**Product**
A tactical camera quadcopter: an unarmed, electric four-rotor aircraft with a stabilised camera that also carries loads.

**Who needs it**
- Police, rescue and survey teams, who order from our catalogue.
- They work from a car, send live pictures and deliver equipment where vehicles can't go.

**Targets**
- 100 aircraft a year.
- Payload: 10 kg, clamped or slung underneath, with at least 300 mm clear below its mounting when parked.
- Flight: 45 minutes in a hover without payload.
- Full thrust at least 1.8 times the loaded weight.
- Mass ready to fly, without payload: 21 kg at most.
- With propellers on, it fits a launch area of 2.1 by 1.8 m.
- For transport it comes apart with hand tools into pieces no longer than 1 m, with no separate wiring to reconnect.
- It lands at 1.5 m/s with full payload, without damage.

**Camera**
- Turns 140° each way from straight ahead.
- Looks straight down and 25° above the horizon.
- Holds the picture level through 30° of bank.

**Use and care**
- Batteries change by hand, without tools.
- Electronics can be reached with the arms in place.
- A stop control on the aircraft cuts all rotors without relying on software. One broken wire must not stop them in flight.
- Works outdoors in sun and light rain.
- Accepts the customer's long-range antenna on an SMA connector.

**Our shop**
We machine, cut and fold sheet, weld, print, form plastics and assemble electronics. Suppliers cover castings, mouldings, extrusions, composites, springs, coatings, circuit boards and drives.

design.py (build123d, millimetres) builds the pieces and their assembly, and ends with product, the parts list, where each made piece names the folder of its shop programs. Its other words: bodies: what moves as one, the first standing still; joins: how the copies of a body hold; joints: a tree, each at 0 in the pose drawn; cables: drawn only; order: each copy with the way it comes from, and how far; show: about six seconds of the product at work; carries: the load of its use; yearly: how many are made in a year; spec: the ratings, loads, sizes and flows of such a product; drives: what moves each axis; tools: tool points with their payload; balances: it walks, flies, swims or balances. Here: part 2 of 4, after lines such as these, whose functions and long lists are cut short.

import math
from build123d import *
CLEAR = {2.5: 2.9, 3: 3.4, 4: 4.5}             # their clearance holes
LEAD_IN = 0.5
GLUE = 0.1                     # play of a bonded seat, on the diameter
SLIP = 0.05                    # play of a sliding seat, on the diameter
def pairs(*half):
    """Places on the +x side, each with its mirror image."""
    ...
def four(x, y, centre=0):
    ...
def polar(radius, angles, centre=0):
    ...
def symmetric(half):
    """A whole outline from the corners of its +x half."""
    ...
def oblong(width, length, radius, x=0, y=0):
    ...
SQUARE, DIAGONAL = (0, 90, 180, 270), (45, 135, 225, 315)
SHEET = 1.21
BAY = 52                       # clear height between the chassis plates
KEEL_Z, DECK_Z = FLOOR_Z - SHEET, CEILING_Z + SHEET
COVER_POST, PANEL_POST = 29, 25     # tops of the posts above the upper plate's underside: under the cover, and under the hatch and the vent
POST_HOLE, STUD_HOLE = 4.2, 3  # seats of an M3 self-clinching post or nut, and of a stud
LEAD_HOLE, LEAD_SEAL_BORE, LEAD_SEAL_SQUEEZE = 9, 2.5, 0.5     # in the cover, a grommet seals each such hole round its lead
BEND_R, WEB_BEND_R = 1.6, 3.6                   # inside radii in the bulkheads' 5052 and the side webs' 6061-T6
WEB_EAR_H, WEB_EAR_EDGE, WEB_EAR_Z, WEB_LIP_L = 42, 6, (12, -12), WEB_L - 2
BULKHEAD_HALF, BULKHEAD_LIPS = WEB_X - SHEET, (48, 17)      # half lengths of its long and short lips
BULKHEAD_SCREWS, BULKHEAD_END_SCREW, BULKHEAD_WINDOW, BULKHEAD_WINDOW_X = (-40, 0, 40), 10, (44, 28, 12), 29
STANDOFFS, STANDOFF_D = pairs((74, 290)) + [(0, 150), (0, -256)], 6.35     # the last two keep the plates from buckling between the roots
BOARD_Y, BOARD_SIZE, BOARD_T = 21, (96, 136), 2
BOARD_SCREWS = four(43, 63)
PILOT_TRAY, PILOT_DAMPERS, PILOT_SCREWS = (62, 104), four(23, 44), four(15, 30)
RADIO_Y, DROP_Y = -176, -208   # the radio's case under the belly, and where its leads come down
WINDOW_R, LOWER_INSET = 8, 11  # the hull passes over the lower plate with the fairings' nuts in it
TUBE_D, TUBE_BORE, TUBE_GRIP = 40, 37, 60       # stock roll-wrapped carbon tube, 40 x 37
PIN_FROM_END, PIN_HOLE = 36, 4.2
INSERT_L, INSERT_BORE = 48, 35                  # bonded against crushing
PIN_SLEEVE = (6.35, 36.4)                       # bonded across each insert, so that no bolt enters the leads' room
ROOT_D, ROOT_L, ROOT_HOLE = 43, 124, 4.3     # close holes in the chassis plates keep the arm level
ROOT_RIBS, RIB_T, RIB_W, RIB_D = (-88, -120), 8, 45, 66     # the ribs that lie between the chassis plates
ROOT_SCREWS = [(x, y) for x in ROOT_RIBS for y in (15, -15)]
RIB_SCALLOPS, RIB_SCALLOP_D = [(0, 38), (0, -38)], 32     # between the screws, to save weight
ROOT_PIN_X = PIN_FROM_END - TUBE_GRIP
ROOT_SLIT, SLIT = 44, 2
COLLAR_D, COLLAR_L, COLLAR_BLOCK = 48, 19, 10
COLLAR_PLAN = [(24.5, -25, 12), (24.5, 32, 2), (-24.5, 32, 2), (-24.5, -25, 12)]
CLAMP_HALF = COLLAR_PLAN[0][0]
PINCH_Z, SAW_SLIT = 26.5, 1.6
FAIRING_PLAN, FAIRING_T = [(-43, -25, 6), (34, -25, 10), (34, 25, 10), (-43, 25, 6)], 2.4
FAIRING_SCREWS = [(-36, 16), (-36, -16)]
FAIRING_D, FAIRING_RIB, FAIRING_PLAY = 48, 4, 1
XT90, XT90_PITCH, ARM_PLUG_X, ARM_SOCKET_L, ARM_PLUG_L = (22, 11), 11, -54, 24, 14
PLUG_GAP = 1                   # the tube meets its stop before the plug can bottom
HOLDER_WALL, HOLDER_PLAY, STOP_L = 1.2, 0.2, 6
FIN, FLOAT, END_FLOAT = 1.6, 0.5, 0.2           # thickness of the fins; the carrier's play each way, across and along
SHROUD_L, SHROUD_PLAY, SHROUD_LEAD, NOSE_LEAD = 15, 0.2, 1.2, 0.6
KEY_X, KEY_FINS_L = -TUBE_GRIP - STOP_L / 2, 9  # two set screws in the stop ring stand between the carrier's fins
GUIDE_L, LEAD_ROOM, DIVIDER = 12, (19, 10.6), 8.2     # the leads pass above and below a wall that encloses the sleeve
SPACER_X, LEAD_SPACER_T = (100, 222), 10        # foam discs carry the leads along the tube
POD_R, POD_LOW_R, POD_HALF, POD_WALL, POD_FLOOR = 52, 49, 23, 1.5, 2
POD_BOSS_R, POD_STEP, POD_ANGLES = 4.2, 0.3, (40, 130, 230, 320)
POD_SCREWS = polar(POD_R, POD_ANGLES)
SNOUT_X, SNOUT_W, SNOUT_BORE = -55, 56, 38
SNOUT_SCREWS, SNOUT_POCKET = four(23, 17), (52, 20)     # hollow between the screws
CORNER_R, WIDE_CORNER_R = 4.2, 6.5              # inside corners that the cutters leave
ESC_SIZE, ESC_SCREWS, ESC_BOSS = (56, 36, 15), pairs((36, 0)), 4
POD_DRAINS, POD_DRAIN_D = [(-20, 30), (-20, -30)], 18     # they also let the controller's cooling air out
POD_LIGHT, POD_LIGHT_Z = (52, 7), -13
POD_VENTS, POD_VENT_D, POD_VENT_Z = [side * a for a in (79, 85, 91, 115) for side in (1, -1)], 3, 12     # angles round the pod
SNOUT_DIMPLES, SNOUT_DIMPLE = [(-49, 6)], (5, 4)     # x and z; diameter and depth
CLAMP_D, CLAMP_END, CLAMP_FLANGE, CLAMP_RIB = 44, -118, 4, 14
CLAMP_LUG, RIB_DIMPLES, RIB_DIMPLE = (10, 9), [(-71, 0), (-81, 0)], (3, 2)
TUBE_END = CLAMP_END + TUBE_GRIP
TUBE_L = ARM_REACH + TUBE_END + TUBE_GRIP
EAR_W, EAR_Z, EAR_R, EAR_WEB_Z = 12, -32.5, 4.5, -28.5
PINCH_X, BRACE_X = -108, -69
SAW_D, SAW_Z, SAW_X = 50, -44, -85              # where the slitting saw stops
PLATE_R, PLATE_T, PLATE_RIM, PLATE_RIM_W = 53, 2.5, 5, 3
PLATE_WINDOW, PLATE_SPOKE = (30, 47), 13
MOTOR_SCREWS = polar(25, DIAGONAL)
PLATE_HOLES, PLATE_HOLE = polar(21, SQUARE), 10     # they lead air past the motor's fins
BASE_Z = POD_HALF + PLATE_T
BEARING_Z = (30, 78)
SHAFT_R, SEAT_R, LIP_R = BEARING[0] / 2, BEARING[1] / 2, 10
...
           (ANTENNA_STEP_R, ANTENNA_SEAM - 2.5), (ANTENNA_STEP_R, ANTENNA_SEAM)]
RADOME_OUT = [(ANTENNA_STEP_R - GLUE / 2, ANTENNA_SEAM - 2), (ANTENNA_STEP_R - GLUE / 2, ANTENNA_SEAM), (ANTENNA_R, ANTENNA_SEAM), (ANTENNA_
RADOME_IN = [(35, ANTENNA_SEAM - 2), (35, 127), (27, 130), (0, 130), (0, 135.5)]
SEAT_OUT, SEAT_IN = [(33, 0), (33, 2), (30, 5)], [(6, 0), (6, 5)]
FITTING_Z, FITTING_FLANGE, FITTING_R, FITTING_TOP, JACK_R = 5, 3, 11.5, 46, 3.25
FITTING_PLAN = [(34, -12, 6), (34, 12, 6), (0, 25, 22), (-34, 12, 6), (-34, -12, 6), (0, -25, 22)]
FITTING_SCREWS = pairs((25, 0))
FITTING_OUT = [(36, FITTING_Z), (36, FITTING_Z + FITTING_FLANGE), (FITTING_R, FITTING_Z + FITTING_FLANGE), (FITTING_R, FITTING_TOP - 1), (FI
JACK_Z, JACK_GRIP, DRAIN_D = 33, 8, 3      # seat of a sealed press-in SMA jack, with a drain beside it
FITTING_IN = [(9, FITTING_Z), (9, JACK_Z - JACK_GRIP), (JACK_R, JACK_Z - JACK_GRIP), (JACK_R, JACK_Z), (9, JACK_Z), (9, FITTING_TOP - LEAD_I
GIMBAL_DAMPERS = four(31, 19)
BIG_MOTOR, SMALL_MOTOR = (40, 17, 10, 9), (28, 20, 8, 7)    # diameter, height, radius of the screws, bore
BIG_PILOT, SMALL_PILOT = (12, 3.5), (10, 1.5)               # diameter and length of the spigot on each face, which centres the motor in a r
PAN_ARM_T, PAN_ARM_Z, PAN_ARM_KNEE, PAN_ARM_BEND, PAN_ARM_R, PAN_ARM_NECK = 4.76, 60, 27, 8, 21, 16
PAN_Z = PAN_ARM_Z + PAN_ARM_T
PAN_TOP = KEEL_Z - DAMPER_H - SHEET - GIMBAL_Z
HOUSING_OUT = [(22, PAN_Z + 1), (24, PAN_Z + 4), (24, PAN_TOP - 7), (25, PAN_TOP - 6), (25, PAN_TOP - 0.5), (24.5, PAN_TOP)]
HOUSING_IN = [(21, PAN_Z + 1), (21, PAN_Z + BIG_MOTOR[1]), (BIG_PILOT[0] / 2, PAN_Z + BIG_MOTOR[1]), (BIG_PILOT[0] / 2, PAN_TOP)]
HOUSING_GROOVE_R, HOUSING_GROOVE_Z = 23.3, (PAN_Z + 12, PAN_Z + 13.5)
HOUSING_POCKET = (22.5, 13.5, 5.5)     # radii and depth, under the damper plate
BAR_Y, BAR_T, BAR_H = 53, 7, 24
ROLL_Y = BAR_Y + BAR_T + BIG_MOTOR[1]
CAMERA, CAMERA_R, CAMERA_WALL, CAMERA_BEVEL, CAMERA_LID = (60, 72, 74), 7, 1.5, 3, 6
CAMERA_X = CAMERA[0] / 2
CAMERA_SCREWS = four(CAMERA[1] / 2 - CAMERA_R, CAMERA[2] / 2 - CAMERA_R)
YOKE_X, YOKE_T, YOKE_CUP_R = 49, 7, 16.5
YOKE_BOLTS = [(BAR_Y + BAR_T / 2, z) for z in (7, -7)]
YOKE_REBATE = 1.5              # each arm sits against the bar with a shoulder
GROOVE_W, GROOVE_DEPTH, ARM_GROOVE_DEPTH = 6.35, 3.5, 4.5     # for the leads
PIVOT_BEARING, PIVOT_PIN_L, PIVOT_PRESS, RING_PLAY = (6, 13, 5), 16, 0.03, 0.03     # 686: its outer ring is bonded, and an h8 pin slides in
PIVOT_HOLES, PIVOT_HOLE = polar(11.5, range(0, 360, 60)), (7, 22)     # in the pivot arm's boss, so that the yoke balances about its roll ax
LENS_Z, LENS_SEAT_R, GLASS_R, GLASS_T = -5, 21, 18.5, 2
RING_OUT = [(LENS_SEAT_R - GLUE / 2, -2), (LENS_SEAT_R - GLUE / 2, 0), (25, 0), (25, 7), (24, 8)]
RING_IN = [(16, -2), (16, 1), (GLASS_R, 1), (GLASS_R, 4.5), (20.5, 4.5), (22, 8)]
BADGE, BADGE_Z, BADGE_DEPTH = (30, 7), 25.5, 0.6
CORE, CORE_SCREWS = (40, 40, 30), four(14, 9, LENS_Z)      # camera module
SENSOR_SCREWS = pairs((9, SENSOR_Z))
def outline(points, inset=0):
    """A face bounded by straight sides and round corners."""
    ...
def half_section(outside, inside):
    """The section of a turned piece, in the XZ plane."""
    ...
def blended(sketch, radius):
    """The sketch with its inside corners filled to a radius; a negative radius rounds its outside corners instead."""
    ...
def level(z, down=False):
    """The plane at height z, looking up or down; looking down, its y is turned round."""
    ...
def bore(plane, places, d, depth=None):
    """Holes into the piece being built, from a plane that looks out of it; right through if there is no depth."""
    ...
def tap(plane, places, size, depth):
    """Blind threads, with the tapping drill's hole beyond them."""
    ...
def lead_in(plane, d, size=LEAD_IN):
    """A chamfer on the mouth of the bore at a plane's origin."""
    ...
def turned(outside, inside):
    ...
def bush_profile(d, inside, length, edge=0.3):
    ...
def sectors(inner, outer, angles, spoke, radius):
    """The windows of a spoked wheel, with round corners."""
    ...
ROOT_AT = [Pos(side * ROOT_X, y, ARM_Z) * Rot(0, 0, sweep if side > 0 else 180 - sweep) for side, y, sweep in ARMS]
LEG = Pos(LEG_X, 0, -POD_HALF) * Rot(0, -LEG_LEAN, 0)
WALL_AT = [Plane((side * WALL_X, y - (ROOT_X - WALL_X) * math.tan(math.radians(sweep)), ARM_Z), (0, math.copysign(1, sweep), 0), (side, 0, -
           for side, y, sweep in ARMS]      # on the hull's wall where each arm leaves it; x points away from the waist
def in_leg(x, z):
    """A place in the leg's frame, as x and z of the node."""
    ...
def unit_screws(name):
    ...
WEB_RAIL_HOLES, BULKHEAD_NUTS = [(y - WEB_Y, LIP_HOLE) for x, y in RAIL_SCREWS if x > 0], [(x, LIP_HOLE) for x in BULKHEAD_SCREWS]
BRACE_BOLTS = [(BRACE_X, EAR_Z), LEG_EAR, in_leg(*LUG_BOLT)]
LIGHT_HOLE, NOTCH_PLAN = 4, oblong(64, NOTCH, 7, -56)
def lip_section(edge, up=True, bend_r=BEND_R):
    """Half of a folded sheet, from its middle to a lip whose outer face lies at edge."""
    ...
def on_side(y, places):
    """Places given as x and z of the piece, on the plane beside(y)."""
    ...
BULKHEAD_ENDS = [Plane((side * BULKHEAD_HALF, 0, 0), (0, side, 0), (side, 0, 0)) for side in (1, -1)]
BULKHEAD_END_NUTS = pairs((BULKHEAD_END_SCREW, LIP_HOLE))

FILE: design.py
def make_bulkhead():
    """A pan of sheet with four lips, lying flat."""
    (long, short), flat_x, flat_y = BULKHEAD_LIPS, BULKHEAD_HALF - BEND_R - SHEET, BAY / 2 - BEND_R - SHEET
    with BuildPart() as pan:
        extrude(outline(symmetric([(long, -flat_y), (flat_x, -short), (flat_x, short), (long, flat_y)])), amount=SHEET)
        for side in (1, -1):
            extrude(Plane.YZ * lip_section(side * BAY / 2), amount=long, both=True)
            extrude(Plane.XZ * lip_section(side * BULKHEAD_HALF), amount=short, both=True)
        with BuildSketch():
            with Locations(*pairs((BULKHEAD_WINDOW_X, 0))):
                RectangleRounded(*BULKHEAD_WINDOW)
        extrude(amount=SHEET, mode=Mode.SUBTRACT)
        for y in (-BAY / 2, BAY / 2):
            bore(beside(y), on_side(y, BULKHEAD_NUTS), POST_HOLE, SHEET)
        for end in BULKHEAD_ENDS:
            bore(end, BULKHEAD_END_NUTS, POST_HOLE, SHEET)
    return pan.part


STANDOFF_THREAD = 9


def tapped_post(length, d=STANDOFF_D, size=3, depth=STANDOFF_THREAD):
    with BuildPart() as post:
        revolve(half_section(*bush_profile(d, 0, length)), Axis.Z)
        tap(level(length), [(0, 0)], size, depth)
        tap(level(0, down=True), [(0, 0)], size, depth)
    return post.part


def make_standoff():
    return tapped_post(BAY)


def make_cover_post():
    return tapped_post(COVER_POST - SHEET)


def make_lid_post():
    return tapped_post(COVER_POST - 2 * SHEET)


def make_hatch_post():
    return tapped_post(PANEL_POST - 2 * SHEET)


def make_vent_post():
    return tapped_post(PANEL_POST - SHEET)


def make_radio_post():
    return tapped_post(KEEL_Z - PACK_TOP)


def make_pilot_tray():
    with BuildPart() as tray:
        with BuildSketch():
            RectangleRounded(*PILOT_TRAY, 8)
            RectangleRounded(36, 44, 8, mode=Mode.SUBTRACT)
        extrude(amount=SHEET)
        bore(Plane.XY, PILOT_DAMPERS, CLEAR[3])
        bore(Plane.XY, PILOT_SCREWS, POST_HOLE)
    return tray.part


BOARD_R, BOARD_HOLE = 4, 3.2


def make_power_board():
    with BuildPart() as board:
        extrude(outline(oblong(*BOARD_SIZE, BOARD_R)), amount=BOARD_T)
        bore(Plane.XY, BOARD_SCREWS, BOARD_HOLE)
    return board.part


# ================================================================ arm root
def along_arm(x):
    """The plane across an arm at x, looking outward; its x and y are the arm's y and z."""
    return Plane.YZ.offset(x)


def beside(y):
    """The plane at y, looking away from the middle; its x is the piece's x, and its y is z on the -y side, -z on the +y side."""
    return Plane((0, y, 0), (1, 0, 0), (0, math.copysign(1, y), 0))


ROOT_R, RIB_GAP = (ROOT_D - SLIP) / 2, (ROOT_RIBS[1] + RIB_T / 2, ROOT_RIBS[0] - RIB_T / 2)
ROOT_OUT = [(RIB_D / 2, -ROOT_L), (RIB_D / 2, RIB_GAP[0]), (ROOT_R, RIB_GAP[0]), (ROOT_R, RIB_GAP[1]), (RIB_D / 2, RIB_GAP[1]), (RIB_D / 2, RIB_GAP[1] + RIB_T),
            (ROOT_R, RIB_GAP[1] + RIB_T), (ROOT_R, -LEAD_IN), (ROOT_D / 2 - LEAD_IN, 0)]
ROOT_IN = [(TUBE_D / 2 + LEAD_IN, -ROOT_L), (TUBE_D / 2, -ROOT_L + LEAD_IN), (TUBE_D / 2, -TUBE_GRIP - STOP_L), (INSERT_BORE / 2, -TUBE_GRIP - STOP_L), (INSERT_BORE / 2, -TUBE_GRIP),
           (TUBE_D / 2, -TUBE_GRIP), (TUBE_D / 2, -LEAD_IN), (TUBE_D / 2 + LEAD_IN, 0)]
ROOT_THREAD, ROOT_EAR_HOLES = 8, [(x, z) for x in ROOT_RIBS for z in WEB_EAR_Z]     # on both sides of both ribs, so that one socket serves every corner


def make_root_socket():
    with BuildPart() as socket:
        revolve(Rot(0, 90, 0) * half_section(ROOT_OUT, ROOT_IN), Axis.X)
        Box(3 * ROOT_L, RIB_W, BAY, mode=Mode.INTERSECT)
        bore(along_arm(0), RIB_SCALLOPS, RIB_SCALLOP_D)
        tap(level(BAY / 2), ROOT_SCREWS, 4, ROOT_THREAD)
        tap(level(-BAY / 2, down=True), ROOT_SCREWS, 4, ROOT_THREAD)
        with BuildSketch():
            SlotOverall(2 * ROOT_SLIT, SLIT)
        extrude(amount=ROOT_D, mode=Mode.SUBTRACT)
        bore(Plane.XZ, [(ROOT_PIN_X, 0)], PIN_HOLE)
        bore(Plane.XZ, ROOT_EAR_HOLES, 4)
        bore(Plane.XZ, [(KEY_X, 0)], 3)
    return socket.part


COLLAR_BOLTS = [(ROOT_PIN_X, 0), (ROOT_PIN_X, PINCH_Z)]     # the arm's pin and the pinch bolt


def make_root_collar():
    with BuildPart() as collar:
        extrude(along_arm(-COLLAR_L - COLLAR_BLOCK) * outline(COLLAR_PLAN), amount=COLLAR_BLOCK)
        with BuildSketch(along_arm(-COLLAR_L)):
            Circle(COLLAR_D / 2)
        extrude(amount=COLLAR_L)
        chamfer(collar.faces().sort_by(Axis.X)[-1].edges(), 1)
        bore(along_arm(0), [(0, 0)], ROOT_D)
        lead_in(Plane((-COLLAR_L - COLLAR_BLOCK, 0, 0), z_dir=(-1, 0, 0)), ROOT_D)
        bore(Plane.XZ, COLLAR_BOLTS, PIN_HOLE)
        Box(100, SAW_SLIT, 50, align=(Align.CENTER, Align.CENTER, Align.MIN), mode=Mode.SUBTRACT)
    return collar.part


def fairing(arm):
    """Built on the hull's wall, so that it lies on its flange; the neck leans with the arm."""
    root = WALL_AT[arm].inverse() * ROOT_AT[arm]
    end = -COLLAR_L - COLLAR_BLOCK - 0.3
    with BuildPart() as piece:
        with BuildSketch(Plane(root * along_arm(end).location)):
            Circle(FAIRING_D / 2)
            Rectangle(FAIRING_RIB, FAIRING_D + 1.5)
            Rectangle(FAIRING_D + 3, FAIRING_RIB)
        extrude(amount=-60)
        split(bisect_by=Plane.XY)
        extrude(outline(FAIRING_PLAN), amount=FAIRING_T)
        bore(Plane(root * along_arm(0).location), [(0, 0)], ROOT_D + FAIRING_PLAY)
        bore(Plane.XY, FAIRING_SCREWS, CLEAR[3])
    return piece.part


def make_front_right_fairing():
    return fairing(0)


def make_rear_right_fairing():
    return fairing(1)


def make_rear_left_fairing():
    return fairing(2)


def make_front_left_fairing():
    return fairing(3)


INSERT_PROFILE = bush_profile(TUBE_BORE - GLUE, INSERT_BORE, INSERT_L)


def make_tube_insert():
    with BuildPart() as insert:
        revolve(half_section(*INSERT_PROFILE), Axis.Z)
        bore(Plane.XZ, [(0, PIN_FROM_END)], PIN_SLEEVE[0] + SLIP)
    return insert.part


def make_pin_sleeve():
    return turned(*bush_profile(PIN_SLEEVE[0], PIN_HOLE, PIN_SLEEVE[1]))


XT90_SEAT = oblong(*[size + HOLDER_PLAY for size in XT90], 1.5)     # holder and carrier have their walls round it


def make_lead_guide():
    """z runs along the tube, from the sleeve."""
    r = (INSERT_BORE - HOLDER_PLAY) / 2
    with BuildPart() as guide:
        with BuildSketch():
            Rectangle(DIVIDER, 2 * r)
            Rectangle(2 * r, FIN)
            Circle(r, mode=Mode.INTERSECT)
            add(outline(XT90_SEAT, -HOLDER_WALL))
            RectangleRounded(*LEAD_ROOM, 1.5, mode=Mode.SUBTRACT)
            Rectangle(DIVIDER, 2 * LEAD_ROOM[1])
        extrude(amount=GUIDE_L / 2, both=True)
        bore(Plane.XZ, [(0, 0)], PIN_SLEEVE[0] + SLIP)
    return guide.part


def make_plug_holder():
    """A lead guide with a nose, which holds the arm's plug."""
    guide, front = make_lead_guide(), level(ARM_PLUG_X - ROOT_PIN_X)
    with BuildPart() as holder:
        add(guide)
        extrude(front * outline(XT90_SEAT, -HOLDER_WALL), amount=ROOT_PIN_X - GUIDE_L / 2 - ARM_PLUG_X)
        chamfer(holder.faces().sort_by(Axis.Z)[0].edges(), NOSE_LEAD)
        extrude(front * outline(oblong(*LEAD_ROOM, 1.5)), amount=ROOT_PIN_X - GUIDE_L / 2 - ARM_PLUG_X, mode=Mode.SUBTRACT)
        extrude(front * outline(XT90_SEAT), amount=ARM_PLUG_L, mode=Mode.SUBTRACT)
    return holder.part


ARM_SOCKET_X, KEY_WAY = ARM_PLUG_X - PLUG_GAP, 3 + 2 * FLOAT


def make_socket_carrier():
    """z is the arm's x. Its fins lie behind the root's stop ring, which takes the pull; the bridge over each set screw takes the push."""
    seat, stop, mouth = ARM_SOCKET_X - ARM_SOCKET_L, -TUBE_GRIP - STOP_L - END_FLOAT, ARM_SOCKET_X + SHROUD_L
    back, shroud = seat - FIN, HOLDER_WALL + SHROUD_PLAY
    with BuildPart() as carrier:
        for r, top in ((TUBE_D / 2 - FLOAT, stop), (INSERT_BORE / 2 - 2 * FLOAT, stop + KEY_FINS_L)):
            with BuildSketch(level(back)):
                Rectangle(KEY_WAY + 2 * FIN, 2 * r)
                Rectangle(2 * r, FIN)
                Circle(r, mode=Mode.INTERSECT)
            extrude(amount=top - back)
        with BuildSketch(level(back)):
            Rectangle(KEY_WAY, TUBE_D)
        extrude(amount=KEY_X + 3 / 2 + END_FLOAT - back, mode=Mode.SUBTRACT)
        extrude(level(back) * outline(XT90_SEAT, -HOLDER_WALL), amount=ARM_SOCKET_X - back)
        loft([level(z) * outline(XT90_SEAT, -wall) for z, wall in ((ARM_SOCKET_X - 2 * FIN, HOLDER_WALL), (ARM_SOCKET_X - 1, shroud + FIN), (mouth, shroud + FIN))], ruled=True)
        loft([level(z) * outline(XT90_SEAT, -room) for z, room in ((ARM_SOCKET_X, shroud), (mouth - 2 * SHROUD_LEAD, shroud), (mouth, shroud + SHROUD_LEAD))], ruled=True, mode=Mode.SUBTRACT)
        extrude(level(seat) * outline(XT90_SEAT), amount=ARM_SOCKET_L, mode=Mode.SUBTRACT)
        extrude(level(back) * outline(oblong(*LEAD_ROOM, 1.5)), amount=FIN, mode=Mode.SUBTRACT)
    return carrier.part


def make_lead_spacer():
    with BuildPart() as spacer:
        with BuildSketch():
            Circle(TUBE_BORE / 2)
            RectangleRounded(*LEAD_ROOM, 1.5, mode=Mode.SUBTRACT)
        extrude(amount=LEAD_SPACER_T / 2, both=True)
    return spacer.part


# ================================================================ motor node
def clamp_section(flange=False):
    with BuildSketch() as section:
        Circle(CLAMP_D / 2)
        with Locations((0, EAR_Z - EAR_R)):
            Rectangle(EAR_W, -EAR_Z, align=(Align.CENTER, Align.MIN))
        if flange:
            RectangleRounded(SNOUT_W, 2 * POD_HALF, 5)
            with Locations((0, POD_HALF)):
                RectangleRounded(CLAMP_LUG[0], 2 * CLAMP_LUG[1], 2)
        else:
            Rectangle(2 * CLAMP_HALF, CLAMP_RIB)
    return blended(section.sketch, WIDE_CORNER_R)


EAR_GAP = oblong(BRACE_X - PINCH_X - 16, 20, CORNER_R, (BRACE_X + PINCH_X) / 2, EAR_WEB_Z - 10)
SPIGOT_L, CLAMP_WAY = 2, 34


def make_arm_clamp():
    with BuildPart() as clamp:
        extrude(along_arm(CLAMP_END) * clamp_section(), amount=SNOUT_X - CLAMP_FLANGE - CLAMP_END, dir=(1, 0, 0))
        extrude(along_arm(SNOUT_X) * clamp_section(flange=True), amount=CLAMP_FLANGE, dir=(-1, 0, 0))
        with BuildSketch(along_arm(SNOUT_X)):
            Circle((SNOUT_BORE - GLUE) / 2)
        extrude(amount=SPIGOT_L)
        mouth = Plane((CLAMP_END, 0, 0), z_dir=(-1, 0, 0))
        bore(mouth, [(0, 0)], TUBE_D, TUBE_GRIP)
        bore(mouth, [(0, 0)], CLAMP_WAY)
        lead_in(mouth, TUBE_D)
        bore(along_arm(SNOUT_X), SNOUT_SCREWS, CLEAR[4], CLAMP_FLANGE)
        extrude(Plane.XZ * outline(EAR_GAP), amount=EAR_W, both=True, mode=Mode.SUBTRACT)
        with BuildSketch(Plane.XZ):
            SlotCenterPoint((CLAMP_END, SAW_Z), (SAW_X, SAW_Z), SAW_D)
        extrude(amount=SAW_SLIT / 2, both=True, mode=Mode.SUBTRACT)
        bore(Plane.XZ, [(PINCH_X, EAR_Z), (BRACE_X, EAR_Z)], CLEAR[3])
        bore(Plane.XZ, [(TUBE_END - PIN_FROM_END, 0)], PIN_HOLE)
        for y in (CLAMP_HALF, -CLAMP_HALF):
            bore(beside(y), RIB_DIMPLES, *RIB_DIMPLE)
    return clamp.part


def pod_plan(radius, step=0, snout=True):
    with BuildSketch() as plan:
        Circle(radius)
        with Locations(*POD_SCREWS):
            Circle(POD_BOSS_R - step)
        if snout:
            Rectangle(-SNOUT_X, SNOUT_W - 2 * step, align=(Align.MAX, Align.CENTER))
    return blended(plan.sketch, CORNER_R)


def pod_rooms():
    """The floor's pocket, the lower room and the wider upper room."""
    with BuildSketch() as floor:
        Circle(POD_LOW_R - POD_WALL - POD_STEP)
        for x, y in ESC_SCREWS:
            with Locations((x + math.copysign(10, x), y)):
                SlotCenterToCenter(20, 8, mode=Mode.SUBTRACT)
    with BuildSketch() as upper:
        Circle(POD_R - POD_WALL)
        with Locations(*POD_SCREWS):
            Circle(POD_BOSS_R - 0.2, mode=Mode.SUBTRACT)
        with Locations((POD_SCREWS[1][0], 0)):
            Rectangle(POD_R, 2 * POD_R, align=(Align.MAX, Align.CENTER), mode=Mode.SUBTRACT)
        Circle(POD_LOW_R - POD_WALL + POD_STEP)
    return blended(floor.sketch, -CORNER_R), Face(Wire.make_circle(POD_LOW_R - POD_WALL)), blended(upper.sketch, -CORNER_R)


POD_FLOOR_Z = POD_FLOOR - POD_HALF
POD_ROOM_Z = (POD_FLOOR_Z, POD_FLOOR_Z + ESC_BOSS, 2)
POD_HOLE, POD_SEAT, SNOUT_THREAD, SNOUT_DEPTH = 3.9, (8.5, 1), 8.5, 13
POD_VENT_FACES = [Plane((x, y, POD_VENT_Z), z_dir=(x, y, 0)) for x, y in polar(POD_R, POD_VENTS)]


def make_motor_pod():
    with BuildPart() as pod:
        extrude(pod_plan(POD_R), amount=POD_HALF, dir=(0, 0, 1))
        extrude(pod_plan(POD_LOW_R, POD_STEP), amount=POD_HALF, dir=(0, 0, -1))
        for room, z in zip(pod_rooms(), POD_ROOM_Z):
            extrude(level(z) * room, amount=2 * POD_HALF, dir=(0, 0, 1), mode=Mode.SUBTRACT)
        bore(Plane.XY, POD_SCREWS, POD_HOLE)
        bore(level(-POD_HALF, down=True), POD_SCREWS, *POD_SEAT)
        bore(Plane.XY, ESC_SCREWS, 3)
        bore(Plane.XY, LEG_SCREWS, CLEAR[3])
        bore(Plane.XY, POD_DRAINS, POD_DRAIN_D)
        snout = Plane((SNOUT_X, 0, 0), (0, 1, 0), (-1, 0, 0))
        bore(snout, [(0, 0)], SNOUT_BORE, SNOUT_DEPTH)
        lead_in(snout, SNOUT_BORE)
        extrude(snout * outline(oblong(*SNOUT_POCKET, CORNER_R)), amount=-SNOUT_DEPTH, mode=Mode.SUBTRACT)
        tap(snout, SNOUT_SCREWS, 4, SNOUT_THREAD)
        bore(Plane.XZ, [(0, POD_LIGHT_Z)], LIGHT_HOLE)      # one each side, so that one pod serves left and right; the light's lead takes the forward one
        for face in POD_VENT_FACES:
            bore(face, [(0, 0)], POD_VENT_D, 2 * POD_WALL)
        for y in (SNOUT_W / 2, -SNOUT_W / 2):
            bore(beside(y), on_side(y, SNOUT_DIMPLES), *SNOUT_DIMPLE)
    return pod.part


def plate_recess():
    with BuildSketch() as recess:
        Circle(PLATE_R - PLATE_RIM_W)
        with Locations(*POD_SCREWS):
            Circle(POD_BOSS_R, mode=Mode.SUBTRACT)
    return blended(recess.sketch, -CORNER_R)


def plate_windows():
    return sectors(*PLATE_WINDOW, POD_ANGLES, PLATE_SPOKE, CORNER_R)

def make_motor_plate():
    with BuildPart() as plate:
        extrude(level(POD_HALF) * pod_plan(PLATE_R, snout=False), amount=PLATE_RIM, dir=(0, 0, 1))
        extrude(level(BASE_Z) * plate_recess(), amount=PLATE_RIM, dir=(0, 0, 1), mode=Mode.SUBTRACT)
        with BuildSketch(level(BASE_Z)):        # pilots the motor and carries the bearings' spring
            Circle(SEAT_R - GLUE / 2)
        extrude(amount=SPIGOT_Z - BASE_Z)
        extrude(plate_windows(), amount=BEARING_Z[0], dir=(0, 0, 1), mode=Mode.SUBTRACT)
        bore(Plane.XY, [(0, 0)], 2 * LIP_R)
        bore(Plane.XY, MOTOR_SCREWS, CLEAR[4])
        bore(Plane.XY, PLATE_HOLES, PLATE_HOLE)
        bore(Plane.XY, POD_SCREWS, 3)
    return plate.part


def base_star():
    """Four legs for the screws and four cooling fins."""
    with BuildSketch() as star:
        Circle(BASE_HUB_R)
        for angle in (0, 90):
            Rectangle(70, BASE_FIN, rotation=angle)
            Rectangle(70, BASE_LEG, rotation=angle + 45)
    return blended(star.sketch, CORNER_R)


MOTOR_THREAD = 9.5


def make_motor_base():
    with BuildPart() as base:
        revolve(half_section(BASE_OUT, BASE_IN), Axis.Z)
        for radius, (low, high) in BASE_GROOVES:
            bore(level(high), [(0, 0)], 2 * radius, high - low)
        with BuildSketch():
            Circle(40)
            add(base_star(), mode=Mode.SUBTRACT)
        extrude(amount=BASE_LEG_TOP, mode=Mode.SUBTRACT)
        tap(level(BASE_Z, down=True), MOTOR_SCREWS, 4, MOTOR_THREAD)
    return base.part


def bell_windows():
    return sectors(*BELL_WINDOW, range(0, 360, 360 // SPOKES), SPOKE_W, BELL_CORNER_R)


def make_motor_bell():
    with BuildPart() as bell:
        revolve(half_section(BELL_OUT, BELL_IN), Axis.Z)
        extrude(bell_windows(), amount=BELL_TOP, dir=(0, 0, 1), mode=Mode.SUBTRACT)
        bore(Plane.XY, HUB_SCREWS, 4)
        bore(Plane.XY, BELL_HOLES, BELL_HOLE)
    return bell.part


def shaft_profile(stock=0):
    """Three seats with reliefs between them; stock is what the lathe leaves on them for grinding."""
    seats = [corner for r, low, high in SHAFT_SEATS for corner in ((RELIEF_R, low - RELIEF_RAMP), (r + stock, low), (r + stock, high), (RELIEF_R, high + RELIEF_RAMP))]
    return [(SHAFT_R - 0.4, SHAFT_Z), *seats[1:], *SHAFT_HEAD]


def make_motor_shaft():
    with BuildPart() as shaft:
        revolve(half_section(shaft_profile(), SHAFT_IN), Axis.Z)
        bore(level(SHAFT_Z, down=True), [(0, 0)], 8, SHAFT_THREAD)
    return shaft.part


def make_shaft_washer():
    return turned(*bush_profile(*END_WASHER))


def make_inner_spacer():
    with BuildPart() as spacer:
        revolve(half_section(*bush_profile(*SPACERS["Inner spacer"])), Axis.Z)
        revolve(half_section([(SEAT_R, z) for z in SPACER_WAIST_Z], [(SPACER_WAIST_R, z) for z in SPACER_WAIST_Z]), Axis.Z, mode=Mode.SUBTRACT)
    return spacer.part


def make_bell_spacer():
    return turned(*bush_profile(*SPACERS["Bell spacer"]))


def make_hub_cup():
    with BuildPart() as cup:
        revolve(half_section(HUB_OUT, HUB_IN), Axis.Z)
        with BuildSketch(level(HUB_NOTCH_Z)):
            Rectangle(3 * HUB_R, HUB_NOTCH)
        extrude(amount=HUB_R, mode=Mode.SUBTRACT)
        bore(Plane.XY, HUB_SCREWS, CLEAR[4])
    return cup.part


def make_hub_core():
    with BuildPart() as core:
        revolve(half_section(CORE_OUT, CORE_IN), Axis.Z)
        revolve(half_section([(HUB_R, z) for z in CORE_WAIST_Z], [(CORE_WAIST_R, z) for z in CORE_WAIST_Z]), Axis.Z, mode=Mode.SUBTRACT)
        bore(Plane.XY, HUB_SCREWS, CLEAR[4])
    return core.part


def make_hub_lid():
    with BuildPart() as lid:
        revolve(half_section(LID_OUT, LID_IN), Axis.Z)
        bore(Plane.XY, HUB_SCREWS, CLEAR[4])
        bore(Plane.XY, CAP_HOLES, CAP_HOLE)
    return lid.part


def make_hub_cap():
    with BuildPart() as cap:
        revolve(half_section(CAP_OUT, CAP_IN), Axis.Z)
        bore(Plane.XY, HUB_SCREWS, CLEAR[4])
        bore(level(CAP_TOP), HUB_SCREWS, CAP_COUNTERBORE, CAP_TOP - CAP_SEAT)
        bore(Plane.XY, CAP_HOLES, CAP_HOLE)
        bore(level(CAP_WINDOW_Z[1]), CAP_WINDOWS, CAP_WINDOW_D, CAP_WINDOW_Z[1] - CAP_WINDOW_Z[0])
    return cap.part


# ================================================================ leg
def leg_collar_plan():
    with BuildSketch() as plan:
        with Locations((LEG_COLLAR_X, 0)):
            Circle(LEG_COLLAR_R)
        for x, y in LEG_SCREWS:
            SlotCenterPoint(((x + LEG_COLLAR_X) / 2, y / 2), (x, y), 2 * LEG_LUG_R)
        Rectangle(EAR_R + 0.5 - LEG_EAR[0], EAR_W, align=(Align.MAX, Align.CENTER))
    return blended(plan.sketch, CORNER_R)


LEG_THREAD, LEG_COLLAR_WAY = 9, 45     # the way above the socket's seat


def make_leg_collar():
    with BuildPart() as collar:
        extrude(level(-POD_HALF) * leg_collar_plan(), amount=LEG_COLLAR_H, dir=(0, 0, -1))
        bore(Plane(LEG).offset(SOCKET_TOP), [(0, 0)], 2 * SOCKET_R, 50)
        bore(Plane(LEG), [(0, 0)], LEG_COLLAR_WAY)
        tap(level(-POD_HALF), LEG_SCREWS, 3, LEG_THREAD)
        bore(Plane.XZ, [LEG_EAR], CLEAR[3])
    return collar.part


PIN_FLAT_D = 9


def make_leg_socket():
    with BuildPart() as socket:
        revolve(half_section(SOCKET_OUT, SOCKET_IN), Axis.Z)
        bore(Plane.YZ, [(0, LEG_PIN_Z)], PIN_HOLE)
        bore(Plane.YZ.offset(SOCKET_LOW_R), [(0, LEG_PIN_Z)], PIN_FLAT_D, LEG_PIN_FLAT)
    return socket.part


def make_leg_sleeve():
    return turned(*bush_profile(LEG_SLEEVE[0], PIN_HOLE, LEG_SLEEVE[1]))


def make_brace_lug():
    with BuildPart() as lug:
        with BuildSketch(level(LUG_Z[0])):
            Rectangle(-LUG_X, EAR_W, align=(Align.MAX, Align.CENTER))
            Circle(SOCKET_LOW_R, mode=Mode.SUBTRACT)
        extrude(amount=LUG_Z[1] - LUG_Z[0])
        bore(Plane.YZ, [(0, LEG_PIN_Z)], 4)
        bore(Plane.XZ, [LUG_BOLT], CLEAR[3])
    return lug.part


# The brace, in x and z of the node; its inner edge follows the socket
BRACE_PLAN = [(-15, -24.5, 2), (-50, -24.5, 3), (-54, -28.3, 3), (-76, -28.3, 3), (-76, -38, 6), (*in_leg(-36, -152), 30), (*in_leg(-23.5, -177), 1.5), (*in_leg(-19.2, -177), 1.5),
              (*in_leg(-19.4, -112), 20), (*in_leg(-25.4, -36), 2), (-15, -53, 3)]
BRACE_WINDOWS = [[(*in_leg(-33, -38), 4), (-56, -50, 5), (*in_leg(-44, -104), 3), (*in_leg(-30.5, -98), 3)],
                 [(*in_leg(-29.5, -108), 2), (*in_leg(-40.5, -113), 2), (*in_leg(-32.5, -141), 2), (*in_leg(-27.5, -141), 2)],
                 [(-63, -35, 1.5), (-53, -46, 1.5), (-46, -32, 1.5)]]


def make_brace_plate():
    with BuildPart() as brace:
        with BuildSketch():
            add(outline(BRACE_PLAN))
            for window in BRACE_WINDOWS:
                add(outline(window), mode=Mode.SUBTRACT)
        extrude(amount=BRACE_T)
        bore(Plane.XY, BRACE_BOLTS, CLEAR[3])
    return brace.part


def make_leg_ferrule():
    radius, (low, high) = FERRULE_RELIEF
    with BuildPart() as ferrule:
        revolve(half_section(FERRULE_OUT, FERRULE_IN), Axis.Z)
        bore(level(high), [(0, 0)], 2 * radius, high - low)
    return ferrule.part


def make_foot():
    with BuildPart() as foot:
        revolve(half_section(FOOT_OUT, FOOT_IN), Axis.Z)
        with BuildSketch():
            with PolarLocations(FOOT_R + 0.5, FLUTES):
                Circle(3)
        extrude(amount=FOOT_H, mode=Mode.SUBTRACT)
    return foot.part


# ================================================================ batteries
def case_form(size, inset=0, floor=0, top=CASE_H):
    plan = oblong(*size, CASE_R)
    with BuildPart() as form:
        loft([level(z + floor * (1 - z / CASE_EDGE[-1][0])) * outline(plan, edge + inset * (1 if z or inset < 0 else 0.4)) for z, edge in CASE_EDGE], ruled=True)
        extrude(level(CASE_EDGE[-1][0]) * outline(plan, inset), amount=top - CASE_EDGE[-1][0])
    return form.part


def case_bosses(size):
    return four(size[0] / 2 - CASE_BOSS_INSET, size[1] / 2 - CASE_BOSS_INSET)


PEG_HOLE, PEG_DEPTH, POST_FLOOR = 6.5, 4, 3.4
SUNK_HEAD, INSERT_HOLE, INSERT_H = 6.8, (4, 8), 5       # countersunk M3 screws in heat-set inserts
BOSS_CORE = (6.5, 34)          # the tub's bosses are hollow under their inserts
RADIO_BOSS_H, DROP_HOLE = 9.4, 12      # seats end on whole layers of the print


def case_half(kind, lid, screwed, lead_side=0):
    """Half a case, open side up. The screws go in through the half that is screwed; lead_side: the side that has half the leads' hole."""
    (width, length), plan, bosses = kind["size"], oblong(*kind["size"], CASE_R), case_bosses(kind["size"])
    with BuildPart() as bands:
        add(case_form(kind["size"], -CASE_BAND))
        with BuildSketch():
            with Locations(*four(width / 2, length / 2)):
                Rectangle(*CORNER_BAND)
            for y in kind["bands"]:
                with Locations((0, y), (0, -y)):
                    Rectangle(2 * width, 5)
            with Locations(*four(width / 2, length / 2 - 42)):
                Rectangle(20, 6)
            if lead_side:
                with Locations((lead_side * width / 2, PACK_LEAD_Y)):
                    Rectangle(20, PACK_LEAD_BAND)
        extrude(amount=CASE_H, mode=Mode.INTERSECT)
    with BuildPart() as room:
        loft([level(z) * outline(plan, inset) for z, inset in CORNER_HOLLOW], ruled=True)
        with BuildSketch():
            with Locations(*four(width / 2, length / 2)):
                Rectangle(*[size - 2 * CASE_WALL for size in CORNER_BAND])
        extrude(amount=CASE_H, mode=Mode.INTERSECT)
        add(case_form(kind["size"], CASE_WALL, CASE_WALL, CASE_H + TONGUE))
        with BuildSketch():
            for x, y in bosses:     # each boss has a web to both walls
                with Locations((x, y)):
                    Circle(CASE_BOSS_R)
                with Locations((x + math.copysign(CASE_BOSS_INSET, x), y)):
                    Rectangle(2 * CASE_BOSS_INSET, 1)
                with Locations((x, y + math.copysign(CASE_BOSS_INSET, y))):
                    Rectangle(1, 2 * CASE_BOSS_INSET)
        extrude(amount=CASE_H, mode=Mode.SUBTRACT)
    with BuildPart() as half:
        add(case_form(kind["size"], top=CASE_H + (0 if lid else TONGUE)))
        add(bands.part)
        lip = CASE_H - CASE_LIP_H
        loft([level(z) * outline(plan, inset) for z, inset in ((lip - CASE_LIP - 0.5, 0.5), (lip, -CASE_LIP), (CASE_H, -CASE_LIP))], ruled=True)
        for x, y in [place for y in kind["panels"] for place in four(width / 2, y)]:
            side = Plane((x, y, SIDE_PANEL_Z), (0, 1, 0), (x, 0, 0))
            extrude(side * outline(oblong(*SIDE_PANEL[:2], 2)), amount=SIDE_PANEL[2])
            with BuildSketch(side):
                Circle(SIDE_RIVET_D / 2)
            extrude(amount=2 * SIDE_PANEL[2])
        add(room.part, mode=Mode.SUBTRACT)
        if lid:
            with BuildSketch(level(CASE_H - TONGUE - 0.4)):
                add(outline(plan, -0.3))
                add(outline(plan, CASE_WALL + 0.5), mode=Mode.SUBTRACT)
            extrude(amount=TONGUE + 1, mode=Mode.SUBTRACT)
        with BuildSketch():     # panel seams
            for y in (length / 2 - 20, *[band + 8 for band in kind["bands"]]):
                with Locations((0, y), (0, -y)):
                    Rectangle(width - 40, 2)
        extrude(amount=CASE_SEAM, mode=Mode.SUBTRACT)
        if lead_side:
            with BuildSketch(along_arm(lead_side * width / 2)):
                SlotCenterPoint((PACK_LEAD_Y, CASE_H + TONGUE), (PACK_LEAD_Y, CASE_H), PACK_LEAD_HOLE)
            extrude(amount=2 * CASE_BAND, both=True, mode=Mode.SUBTRACT)
        if screwed:
            bore(Plane.XY, bosses, CLEAR[3])
            bore(level(0, down=True), bosses, SUNK_HEAD, CASE_H - CASE_SEAT)
            with Locations(*[(x, y, CASE_H - CASE_SEAT) for x, y in bosses]):
                Cone(SUNK_HEAD / 2, 1, SUNK_HEAD / 2 - 1, align=(Align.CENTER, Align.CENTER, Align.MIN), mode=Mode.SUBTRACT)
        else:
            bore(level(CASE_H), bosses, *INSERT_HOLE)
    return half.part


def bosses_on_floor(places, d, height):
    with BuildSketch(level(CASE_WALL), mode=Mode.PRIVATE) as bosses:
        with Locations(*places):
            Circle(d / 2)
    extrude(bosses.sketch, amount=height - CASE_WALL)


def make_main_lid():
    return case_half(MAIN, lid=True, screwed=True, lead_side=1)


def make_main_tub():
    shell, pegs = case_half(MAIN, lid=False, screwed=False, lead_side=-1), four(RAIL_X, PEG_Y)
    with BuildPart() as tub:
        add(shell)
        bosses_on_floor(pegs, PEG_HOLE + 4, PEG_DEPTH + CASE_WALL)
        bore(level(0, down=True), pegs, PEG_HOLE, PEG_DEPTH)
        bore(level(0, down=True), case_bosses(MAIN["size"]), *BOSS_CORE)
    return tub.part


def make_radio_lid():
    shell, seats = case_half(RADIO, lid=True, screwed=False), [(x, y - RADIO_Y) for x, y in unit_screws("Video radio")]
    with BuildPart() as lid:
        add(shell)
        bosses_on_floor(RADIO_POSTS, 2 * CASE_BOSS_R - 1, POST_FLOOR)
        bosses_on_floor(seats, 2 * CASE_BOSS_R - 1, RADIO_BOSS_H)
        bore(level(RADIO_BOSS_H), seats, *INSERT_HOLE)
        bore(Plane.XY, RADIO_POSTS, CLEAR[3])
        bore(Plane.XY, [(0, DROP_Y - RADIO_Y)], DROP_HOLE)
        with BuildSketch(Plane.XZ):     # warm air leaves by the rear wall, in the lee of the battery
            with Locations(*[(x, SIDE_PANEL_Z) for x in RADIO_LOUVRES]):
                Rectangle(*RADIO_LOUVRE)
        extrude(amount=-RADIO["size"][1], mode=Mode.SUBTRACT)
    return lid.part


def make_radio_tub():
    shell = case_half(RADIO, lid=False, screwed=True)
    with BuildPart() as tub:
        add(shell)
        with BuildSketch():
            with Locations(*[(0, y) for y in RADIO_VENTS]):
                SlotOverall(*RADIO_VENT)
        extrude(amount=CASE_WALL, mode=Mode.SUBTRACT)
    return tub.part


def make_cell_pad():
    with BuildPart() as pad:
        extrude(outline(oblong(*PAD[:2], 1)), amount=PAD[2])
    return pad.part


RAIL_THREAD, PEG_THREAD, HANGER_W = 8.5, 7, HANGER_EDGES[1] - HANGER_EDGES[0]
RAIL_TAPS = [(beside(KEEL_Z), [(y, 0) for x, y in RAIL_SCREWS if x > 0], RAIL_THREAD), (beside(SEAT_Z), [(y, 0) for x, y in PEGS if x > 0], PEG_THREAD)]
CROSS_FACES, CROSS_HOLES = [along_arm(y + HANGER_EDGES[1]) for y in HANGERS], [(z, 0) for z in CROSS_Z]


def make_battery_rail():
    """Lies flat: x and y are the aircraft's y and z."""
    front, under, (depth, reach) = HANGERS[0] + HANGER_EDGES[0], SEAT_Z - RAIL_CHORD, HAUNCH
    with BuildSketch() as frame:
        add(outline([(front, under, 6), (HANGERS[1] - reach, under), (HANGERS[1], SEAT_Z - depth, 20), (HANGERS[1] + reach, under), (RAIL_END, under, 6), (RAIL_END, SEAT_Z, 2),
                     (front, SEAT_Z)]))
        for y in HANGERS:
            middle = y + sum(HANGER_EDGES) / 2
            with Locations((middle, SEAT_Z)):
                Rectangle(HANGER_W, KEEL_Z - SEAT_Z, align=(Align.CENTER, Align.MIN))
            ends = Vector(middle, STRUT_Z), Vector(y - STRUT_REACH, KEEL_Z - HEAD[1] + STRUT_W / 2)
            SlotCenterPoint((ends[0] + ends[1]) / 2, ends[0], STRUT_W)
        with Locations(*[(y, KEEL_Z - HEAD[1] / 2) for y in RAIL_HEADS]):
            RectangleRounded(*HEAD, 1)
        with Locations(*[(y, PAYLOAD_Z) for y in PAYLOAD_Y]):
            Circle(PAYLOAD_EYE_R)
    with BuildPart() as rail:
        extrude(blended(frame.sketch, RAIL_T / 2), amount=RAIL_T / 2, both=True)
        for face, places, depth in RAIL_TAPS:
            tap(face, places, 3, depth)
        for face in CROSS_FACES:
            bore(face, CROSS_HOLES, 3, HANGER_W)
        bore(Plane.XY, [(y, PAYLOAD_Z) for y in PAYLOAD_Y], CLEAR[4])
    return rail.part


CROSS_SCREWS = four(RAIL_X, (CROSS_Z[1] - CROSS_Z[0]) / 2)


def make_cross_brace():
    with BuildSketch() as cross:
        for end in CROSS_SCREWS[:2]:
            SlotCenterPoint((0, 0), end, CROSS_W)
        with Locations(*CROSS_SCREWS):
            Circle(CROSS_W / 2 + 1)
    with BuildPart() as brace:
        extrude(blended(cross.sketch, CORNER_R), amount=SHEET, dir=(0, 0, 1))
        bore(Plane.XY, CROSS_SCREWS, CLEAR[3])
    return brace.part


def make_payload_bar():
    return tapped_post(PAYLOAD_L, PAYLOAD_D, 4, PAYLOAD_THREAD)


# ================================================================ mast and antenna socket
def make_mast_foot():
    reach = math.hypot(*MAST_SCREWS[0])
    with BuildPart() as foot:
        with BuildSketch():
            for angle in DIAGONAL[:2]:
                SlotCenterToCenter(2 * reach, 10, rotation=angle)
            Circle(15)
        extrude(amount=MAST_FOOT_T)
        revolve(half_section([(13, 0), (13, MAST_FOOT_T), (MAST_FOOT_R - 1, 16), (MAST_FOOT_R - 1, MAST_FOOT_H - 8), (MAST_FOOT_R + 1, MAST_FOOT_H - 5), (MAST_FOOT_R + 1, MAST_FOOT_H)],
                             [(0, 0), (0, MAST_FOOT_H)]), Axis.Z)
        for angle in DIAGONAL[:2]:
            with BuildSketch(Plane.XZ.rotated((0, 0, angle))):
                Polygon(*symmetric([(reach - 5, 0), (reach - 5, MAST_FOOT_T + 1), (MAST_FOOT_R - 2, MAST_FOOT_H - 9)]), align=None)
            extrude(amount=2, both=True)
        bore(level(MAST_FOOT_H), [(0, 0)], MAST_TUBE[0] + 0.2, MAST_FOOT_H - MAST_TUBE_Z[0])
        bore(Plane.XY, [(0, 0)], LEAD_HOLE)
        bore(level(0, down=True), [(0, 0)], *MAST_RECESS)
        lead_in(level(MAST_RECESS[1], down=True), LEAD_HOLE, (MAST_RECESS[0] - LEAD_HOLE) / 2)
        bore(Plane.XY, MAST_SCREWS, CLEAR[3])
    return foot.part


def make_mast_plate():
    with BuildPart() as plate:
        with BuildSketch():
            RectangleRounded(*MAST_PLATE_HUB, WINDOW_R)
            for end in pairs(MAST_PLATE):
                SlotCenterPoint((0, 0), end, MAST_PLATE_ARM)
            Circle(20, mode=Mode.SUBTRACT)
        extrude(amount=SHEET)
        bore(Plane.XY, MAST_SCREWS, CLEAR[3])
    return plate.part


def make_mast_sleeve():
    return turned(SLEEVE_OUT, SLEEVE_IN)


def make_antenna_dish():
    return turned(DISH_OUT, DISH_IN)


def make_antenna_cap():
    return turned(RADOME_OUT, RADOME_IN)


def make_fitting_seat():
    with BuildPart() as seat:
        revolve(half_section(SEAT_OUT, SEAT_IN), Axis.Z)
        bore(Plane.XY, FITTING_SCREWS, CLEAR[3])
    return seat.part


DRAIN, FITTING_WALL = [(0, JACK_Z + DRAIN_D / 2 + 0.2)], FITTING_R - FITTING_IN[0][0]


def make_antenna_fitting():
    with BuildPart() as fitting:
        revolve(half_section(FITTING_OUT, FITTING_IN), Axis.Z)
        extrude(outline(FITTING_PLAN), amount=FITTING_TOP, mode=Mode.INTERSECT)
        bore(Plane.XY, FITTING_SCREWS, CLEAR[3])
        bore(beside(FITTING_R), on_side(FITTING_R, DRAIN), DRAIN_D, FITTING_WALL + 1)
    return fitting.part


# ================================================================ gimbal
BIG_SCREWS, SMALL_SCREWS = polar(BIG_MOTOR[2], DIAGONAL), polar(SMALL_MOTOR[2], DIAGONAL)


def make_damper_plate():
    with BuildPart() as plate:
        with BuildSketch():
            Circle(26)
            for x, y in GIMBAL_DAMPERS[:2]:
                SlotCenterPoint((0, 0), (x, y), 15)
        extrude(amount=SHEET)
        bore(Plane.XY, GIMBAL_DAMPERS, CLEAR[3])
        bore(Plane.XY, BIG_SCREWS, CLEAR[2.5])
        bore(Plane.XY, [(0, 0)], 2 * HOUSING_IN[-1][0])
    return plate.part


def make_pan_housing():
    outer, inner, depth = HOUSING_POCKET
    with BuildPart() as housing:
        revolve(half_section(HOUSING_OUT, HOUSING_IN), Axis.Z)
        revolve(half_section([(HOUSING_GROOVE_R + 1, z) for z in HOUSING_GROOVE_Z], [(HOUSING_GROOVE_R, z) for z in HOUSING_GROOVE_Z]), Axis.Z, mode=Mode.SUBTRACT)
        add(ring(2 * outer, 2 * inner, depth, PAN_TOP - depth), mode=Mode.SUBTRACT)
        bore(Plane.XY, BIG_SCREWS, CLEAR[2.5])
    return housing.part


PAN_ARM_BEVEL = Plane((0, ROLL_Y - PAN_ARM_KNEE / 2, PAN_ARM_Z - PAN_ARM_KNEE / 2), z_dir=(0, 1, 1))


def make_pan_arm():
    knee = [(-PAN_ARM_R, PAN_ARM_Z), (ROLL_Y - PAN_ARM_KNEE, PAN_ARM_Z), (ROLL_Y, PAN_ARM_Z - PAN_ARM_KNEE), (ROLL_Y, -PAN_ARM_R)]
    skew = PAN_ARM_T * math.tan(math.pi / 8)
    inner = [knee[0], (*knee[1], PAN_ARM_BEND), (*knee[2], PAN_ARM_BEND), knee[3]]
    outer = [(ROLL_Y + PAN_ARM_T, -PAN_ARM_R), (ROLL_Y + PAN_ARM_T, knee[2][1] + skew, PAN_ARM_BEND + PAN_ARM_T), (knee[1][0] + skew, PAN_Z, PAN_ARM_BEND + PAN_ARM_T), (-PAN_ARM_R, PAN_Z)]
    with BuildPart() as arm:
        extrude(Plane.YZ * outline(inner + outer), amount=PAN_ARM_NECK, both=True)
        for plane in (level(PAN_ARM_Z), beside(ROLL_Y)):
            with BuildSketch(plane):
                Circle(PAN_ARM_R)
            extrude(amount=PAN_ARM_T)
        for plane in (level(PAN_ARM_Z), beside(ROLL_Y)):
            with BuildSketch(plane.offset(-1)):     # round the two ends
                with Locations((0, -PAN_ARM_R if plane.z_dir.Z else PAN_ARM_R)):
                    Rectangle(2 * PAN_ARM_R, 2 * PAN_ARM_R)
                Circle(PAN_ARM_R, mode=Mode.SUBTRACT)
            extrude(amount=PAN_ARM_T + 2, mode=Mode.SUBTRACT)
            bore(plane.offset(PAN_ARM_T), BIG_SCREWS, CLEAR[2.5], PAN_ARM_T)
            bore(plane.offset(PAN_ARM_T), [(0, 0)], BIG_PILOT[0], PAN_ARM_T)
        bore(PAN_ARM_BEVEL.offset(PAN_ARM_T + 1), [(0, 0)], BIG_MOTOR[3], PAN_ARM_T + 2)     # for the leads
    return arm.part


HEAD_SEAT, SMALL_HEAD_D, YOKE_HEAD_D, YOKE_THREAD = 4.7, 5.2, 6.2, 8
BAR_END = YOKE_X + YOKE_REBATE

def make_yoke_bar():
    with BuildPart() as bar:
        with BuildSketch(Plane.XZ.offset(-BAR_Y)):
            Rectangle(2 * BAR_END, BAR_H)
        extrude(amount=-BAR_T)
        with BuildSketch(Plane.XZ.offset(-BAR_Y)):
            SlotCenterPoint((BAR_END / 2 + 3, 0), (0, 0), GROOVE_W)
        extrude(amount=-GROOVE_DEPTH, mode=Mode.SUBTRACT)
        bore(Plane.XZ, [(0, 0)], BIG_PILOT[0])
        bore(Plane.XZ, BIG_SCREWS, CLEAR[2.5])
        bore(Plane.XZ.offset(-BAR_Y), BIG_SCREWS, SMALL_HEAD_D, BAR_T - HEAD_SEAT)
        for side in (1, -1):
            tap(Plane((side * BAR_END, 0, 0), (0, 1, 0), (side, 0, 0)), YOKE_BOLTS, 3, YOKE_THREAD)
    return bar.part


YOKE_CUP_X, YOKE_SEAT = CAMERA_X + 1, 5


def yoke_plan():
    back = BAR_Y + BAR_T + 1
    with BuildSketch() as plan:
        Circle(YOKE_CUP_R)
        add(outline([(1, -YOKE_CUP_R + 0.1), (back, -BAR_H / 2, 3), (back, BAR_H / 2, 3), (1, YOKE_CUP_R - 0.1)]))
    return blended(plan.sketch, 2 * WIDE_CORNER_R)


REBATE_PLAN = oblong(2 * BAR_T, 2 * BAR_H, 0, BAR_Y + BAR_T)


def yoke_arm():
    """An arm of the yoke with its round boss, on the +x side."""
    with BuildPart() as arm:
        extrude(along_arm(YOKE_X) * yoke_plan(), amount=YOKE_T, dir=(1, 0, 0))
        with BuildSketch(along_arm(YOKE_CUP_X)):
            Circle(YOKE_CUP_R)
        extrude(amount=YOKE_X - YOKE_CUP_X)
        extrude(along_arm(YOKE_X) * outline(REBATE_PLAN), amount=YOKE_REBATE, mode=Mode.SUBTRACT)
        bore(along_arm(0), YOKE_BOLTS, CLEAR[3])
        bore(along_arm(YOKE_X + YOKE_T), YOKE_BOLTS, YOKE_HEAD_D, YOKE_T - YOKE_SEAT)
    return arm.part


TILT_X = CAMERA_X + SMALL_MOTOR[1]
TILT_ROOM = SMALL_MOTOR[0] + 1


def make_tilt_arm():
    with BuildPart() as arm:
        add(yoke_arm())
        bore(along_arm(TILT_X), [(0, 0)], TILT_ROOM, TILT_X)
        bore(along_arm(YOKE_X + ARM_GROOVE_DEPTH), [(0, 0)], SMALL_PILOT[0], YOKE_X)
        with BuildSketch(along_arm(YOKE_X + ARM_GROOVE_DEPTH)):
            SlotCenterPoint((BAR_Y / 2, 0), (0, 0), GROOVE_W)
        extrude(amount=-YOKE_X, mode=Mode.SUBTRACT)
        bore(along_arm(0), SMALL_SCREWS, CLEAR[2.5])
        bore(along_arm(YOKE_X + YOKE_T), SMALL_SCREWS, SMALL_HEAD_D, YOKE_X + YOKE_T - TILT_X - HEAD_SEAT)
    return arm.part


PIVOT_RELIEF = (10, 20)


def make_pivot_arm():
    """Built on the +x side like the tilt arm, and turned over to the -x side when it is fitted."""
    with BuildPart() as arm:
        add(yoke_arm())
        mouth = Plane((YOKE_CUP_X, 0, 0), z_dir=(-1, 0, 0))
        bore(mouth, [(0, 0)], PIVOT_BEARING[1] + RING_PLAY, PIVOT_BEARING[2])
        bore(mouth, [(0, 0)], *PIVOT_RELIEF)
        bore(along_arm(YOKE_CUP_X + PIVOT_HOLE[1]), PIVOT_HOLES, *PIVOT_HOLE)
        lead_in(mouth, PIVOT_BEARING[1], 0.3)
    return arm.part


def camera_room(inset=0):
    with BuildSketch() as room:
        Rectangle(CAMERA[1] - 2 * (CAMERA_WALL + inset), CAMERA[2] - 2 * (CAMERA_WALL + inset))
        with Locations(*[(x + math.copysign(6, x), y + math.copysign(6, y)) for x, y in CAMERA_SCREWS]):
            RectangleRounded(18 + 2 * inset, 18 + 2 * inset, 3 + inset, mode=Mode.SUBTRACT)
    return blended(room.sketch, -WIDE_CORNER_R + min(inset, SLIP))


CAMERA_THREAD, CAMERA_FRONT = 7, -CAMERA[1] / 2
CAMERA_LEDGE = 2     # round the room's floor, behind the bevel


def make_camera_case():
    opening = Plane((CAMERA_LID - CAMERA_X, 0, 0), (0, 1, 0), (-1, 0, 0))
    with BuildPart() as case:
        with BuildSketch(opening):
            RectangleRounded(*CAMERA[1:], CAMERA_R)
        extrude(amount=CAMERA_LID - CAMERA[0])
        chamfer(case.faces().sort_by(Axis.X)[-1].edges(), CAMERA_BEVEL)
        for inset, above_floor in ((0, CAMERA_LEDGE), (CAMERA_LEDGE, 0)):
            extrude(opening * camera_room(inset), amount=CAMERA[0] - CAMERA_LID - CAMERA_WALL - above_floor, dir=(1, 0, 0), mode=Mode.SUBTRACT)
        tap(opening, CAMERA_SCREWS, 2.5, CAMERA_THREAD)
        bore(along_arm(0), SMALL_SCREWS, CLEAR[2.5])
        bore(along_arm(0), [(0, 0)], SMALL_PILOT[0])
        bore(beside(CAMERA_FRONT), [(0, LENS_Z)], 2 * LENS_SEAT_R, 10)
        with BuildSketch(beside(CAMERA_FRONT)):
            with Locations((0, BADGE_Z)):
                RectangleRounded(*BADGE, 3)
        extrude(amount=-BADGE_DEPTH, mode=Mode.SUBTRACT)
        bore(Plane.XZ.offset(-CAMERA[1] / 2 + 5), CORE_SCREWS + SENSOR_SCREWS, CLEAR[2.5], 6)
    return case.part


PIVOT_BOSS, LID_RECESS = (12, 3), 3.8
LID_LIP, LID_LIP_W = 1.5, 1.2     # enters the case, and so centres the pivot on the motor's axis


def make_camera_lid():
    with BuildPart() as lid:
        with BuildSketch(along_arm(-CAMERA_X)):
            RectangleRounded(*CAMERA[1:], CAMERA_R)
        extrude(amount=CAMERA_LID)
        chamfer(lid.faces().sort_by(Axis.X)[0].edges(), CAMERA_BEVEL)
        floor = along_arm(CAMERA_LID - LID_RECESS - CAMERA_X)
        extrude(along_arm(CAMERA_LID - CAMERA_X) * camera_room(SLIP / 2), amount=LID_LIP, dir=(1, 0, 0))
        extrude(floor * camera_room(LID_LIP_W), amount=LID_RECESS + LID_LIP, dir=(1, 0, 0), mode=Mode.SUBTRACT)
        with BuildSketch(floor):
            Circle(PIVOT_BOSS[0] / 2)
        extrude(amount=LID_RECESS + PIVOT_BOSS[1])
        bore(along_arm(0), [(0, 0)], PIVOT_BEARING[0] - PIVOT_PRESS)
        bore(along_arm(0), CAMERA_SCREWS, CLEAR[2.5])
    return lid.part


def make_lens_ring():
    return turned(RING_OUT, RING_IN)


# ================================================================ bought parts
HEADS = {"ISO4762": {2.5: (4.5, 2.5), 3: (5.5, 3), 4: (7, 4)}, "ISO7380": {2.5: (4.7, 1.4), 3: (5.7, 1.65), 4: (7.6, 2.2), 8: (14, 4.4)}, "ISO10642": {3: (6.72, 1.86)}}
NUTS = {"ISO10511 M3": (3, 5.5, 4), "ISO10511 M4": (4, 7, 5), "ISO4035 M10x0.75": (10, 16, 5)}


def make_screw(name):
    kind, size = name.split()
    d, length = map(float, size.lstrip("M").split("x"))
    head_d, head_h = HEADS[kind][d]
    rim = [(head_d / 2, 0.9 * head_h), (0.45 * head_d, head_h)] if kind == "ISO4762" else [(head_d / 2, 0.2 * head_h), (0.4 * head_d, 0.7 * head_h), (0.24 * head_d, head_h)]
    head, top = ([(d / 2, -head_h), (head_d / 2, 0)], 0) if kind == "ISO10642" else ([(d / 2, 0), (head_d / 2, 0), *rim], head_h)
    with BuildPart() as screw:
        revolve(half_section([(0.4 * d, -length), (d / 2, 0.12 * d - length), *head], [(0, -length), (0, top)]), Axis.Z)
        with BuildSketch(level(top)):
            RegularPolygon(d * (0.4 if kind == "ISO4762" else 0.31), 6, major_radius=False)
        extrude(amount=-0.55 * head_h, mode=Mode.SUBTRACT)
    return screw.part


def make_nut(name):
    d, across, height = NUTS[name]
    with BuildPart() as nut:
        with BuildSketch():
            RegularPolygon(across / 2, 6, major_radius=False)
        extrude(amount=0.8 * d if "10511" in name else height)
        Cylinder(0.46 * across, height, align=(Align.CENTER, Align.CENTER, Align.MIN))
        bore(Plane.XY, [(0, 0)], d)
    return nut.part


def ring(d, inside, length, z=0):
    return turned([(d / 2, z), (d / 2, z + length)], [(inside / 2, z), (inside / 2, z + length)])


def make_clinch_nut():
    return turned([(POST_HOLE / 2, -0.9), (POST_HOLE / 2, 0), (3.15, 0), (3.15, 1.5)], [(1.5, -0.9), (1.5, 1.5)])


def make_bearing_ring(size, inner):
    shaft, outside, width = size
    race = shaft + 0.32 * (outside - shaft)
    return ring(race, shaft, width) if inner else ring(outside, race + 0.02, width)


def make_arm_tube():
    with BuildPart() as tube:
        add(ring(TUBE_D - SLIP, TUBE_BORE, TUBE_L))
        bore(Plane.XZ, [(0, PIN_FROM_END), (0, TUBE_L - PIN_FROM_END)], PIN_HOLE)
    return tube.part


def make_leg_tube():
    with BuildPart() as tube:
        add(ring(LEG_TUBE[0] - SLIP, LEG_TUBE[1], LEG_TUBE_Z[1] - LEG_TUBE_Z[0], LEG_TUBE_Z[0]))
        bore(Plane.YZ, [(0, LEG_PIN_Z)], LEG_SLEEVE[0] + GLUE)
    return tube.part
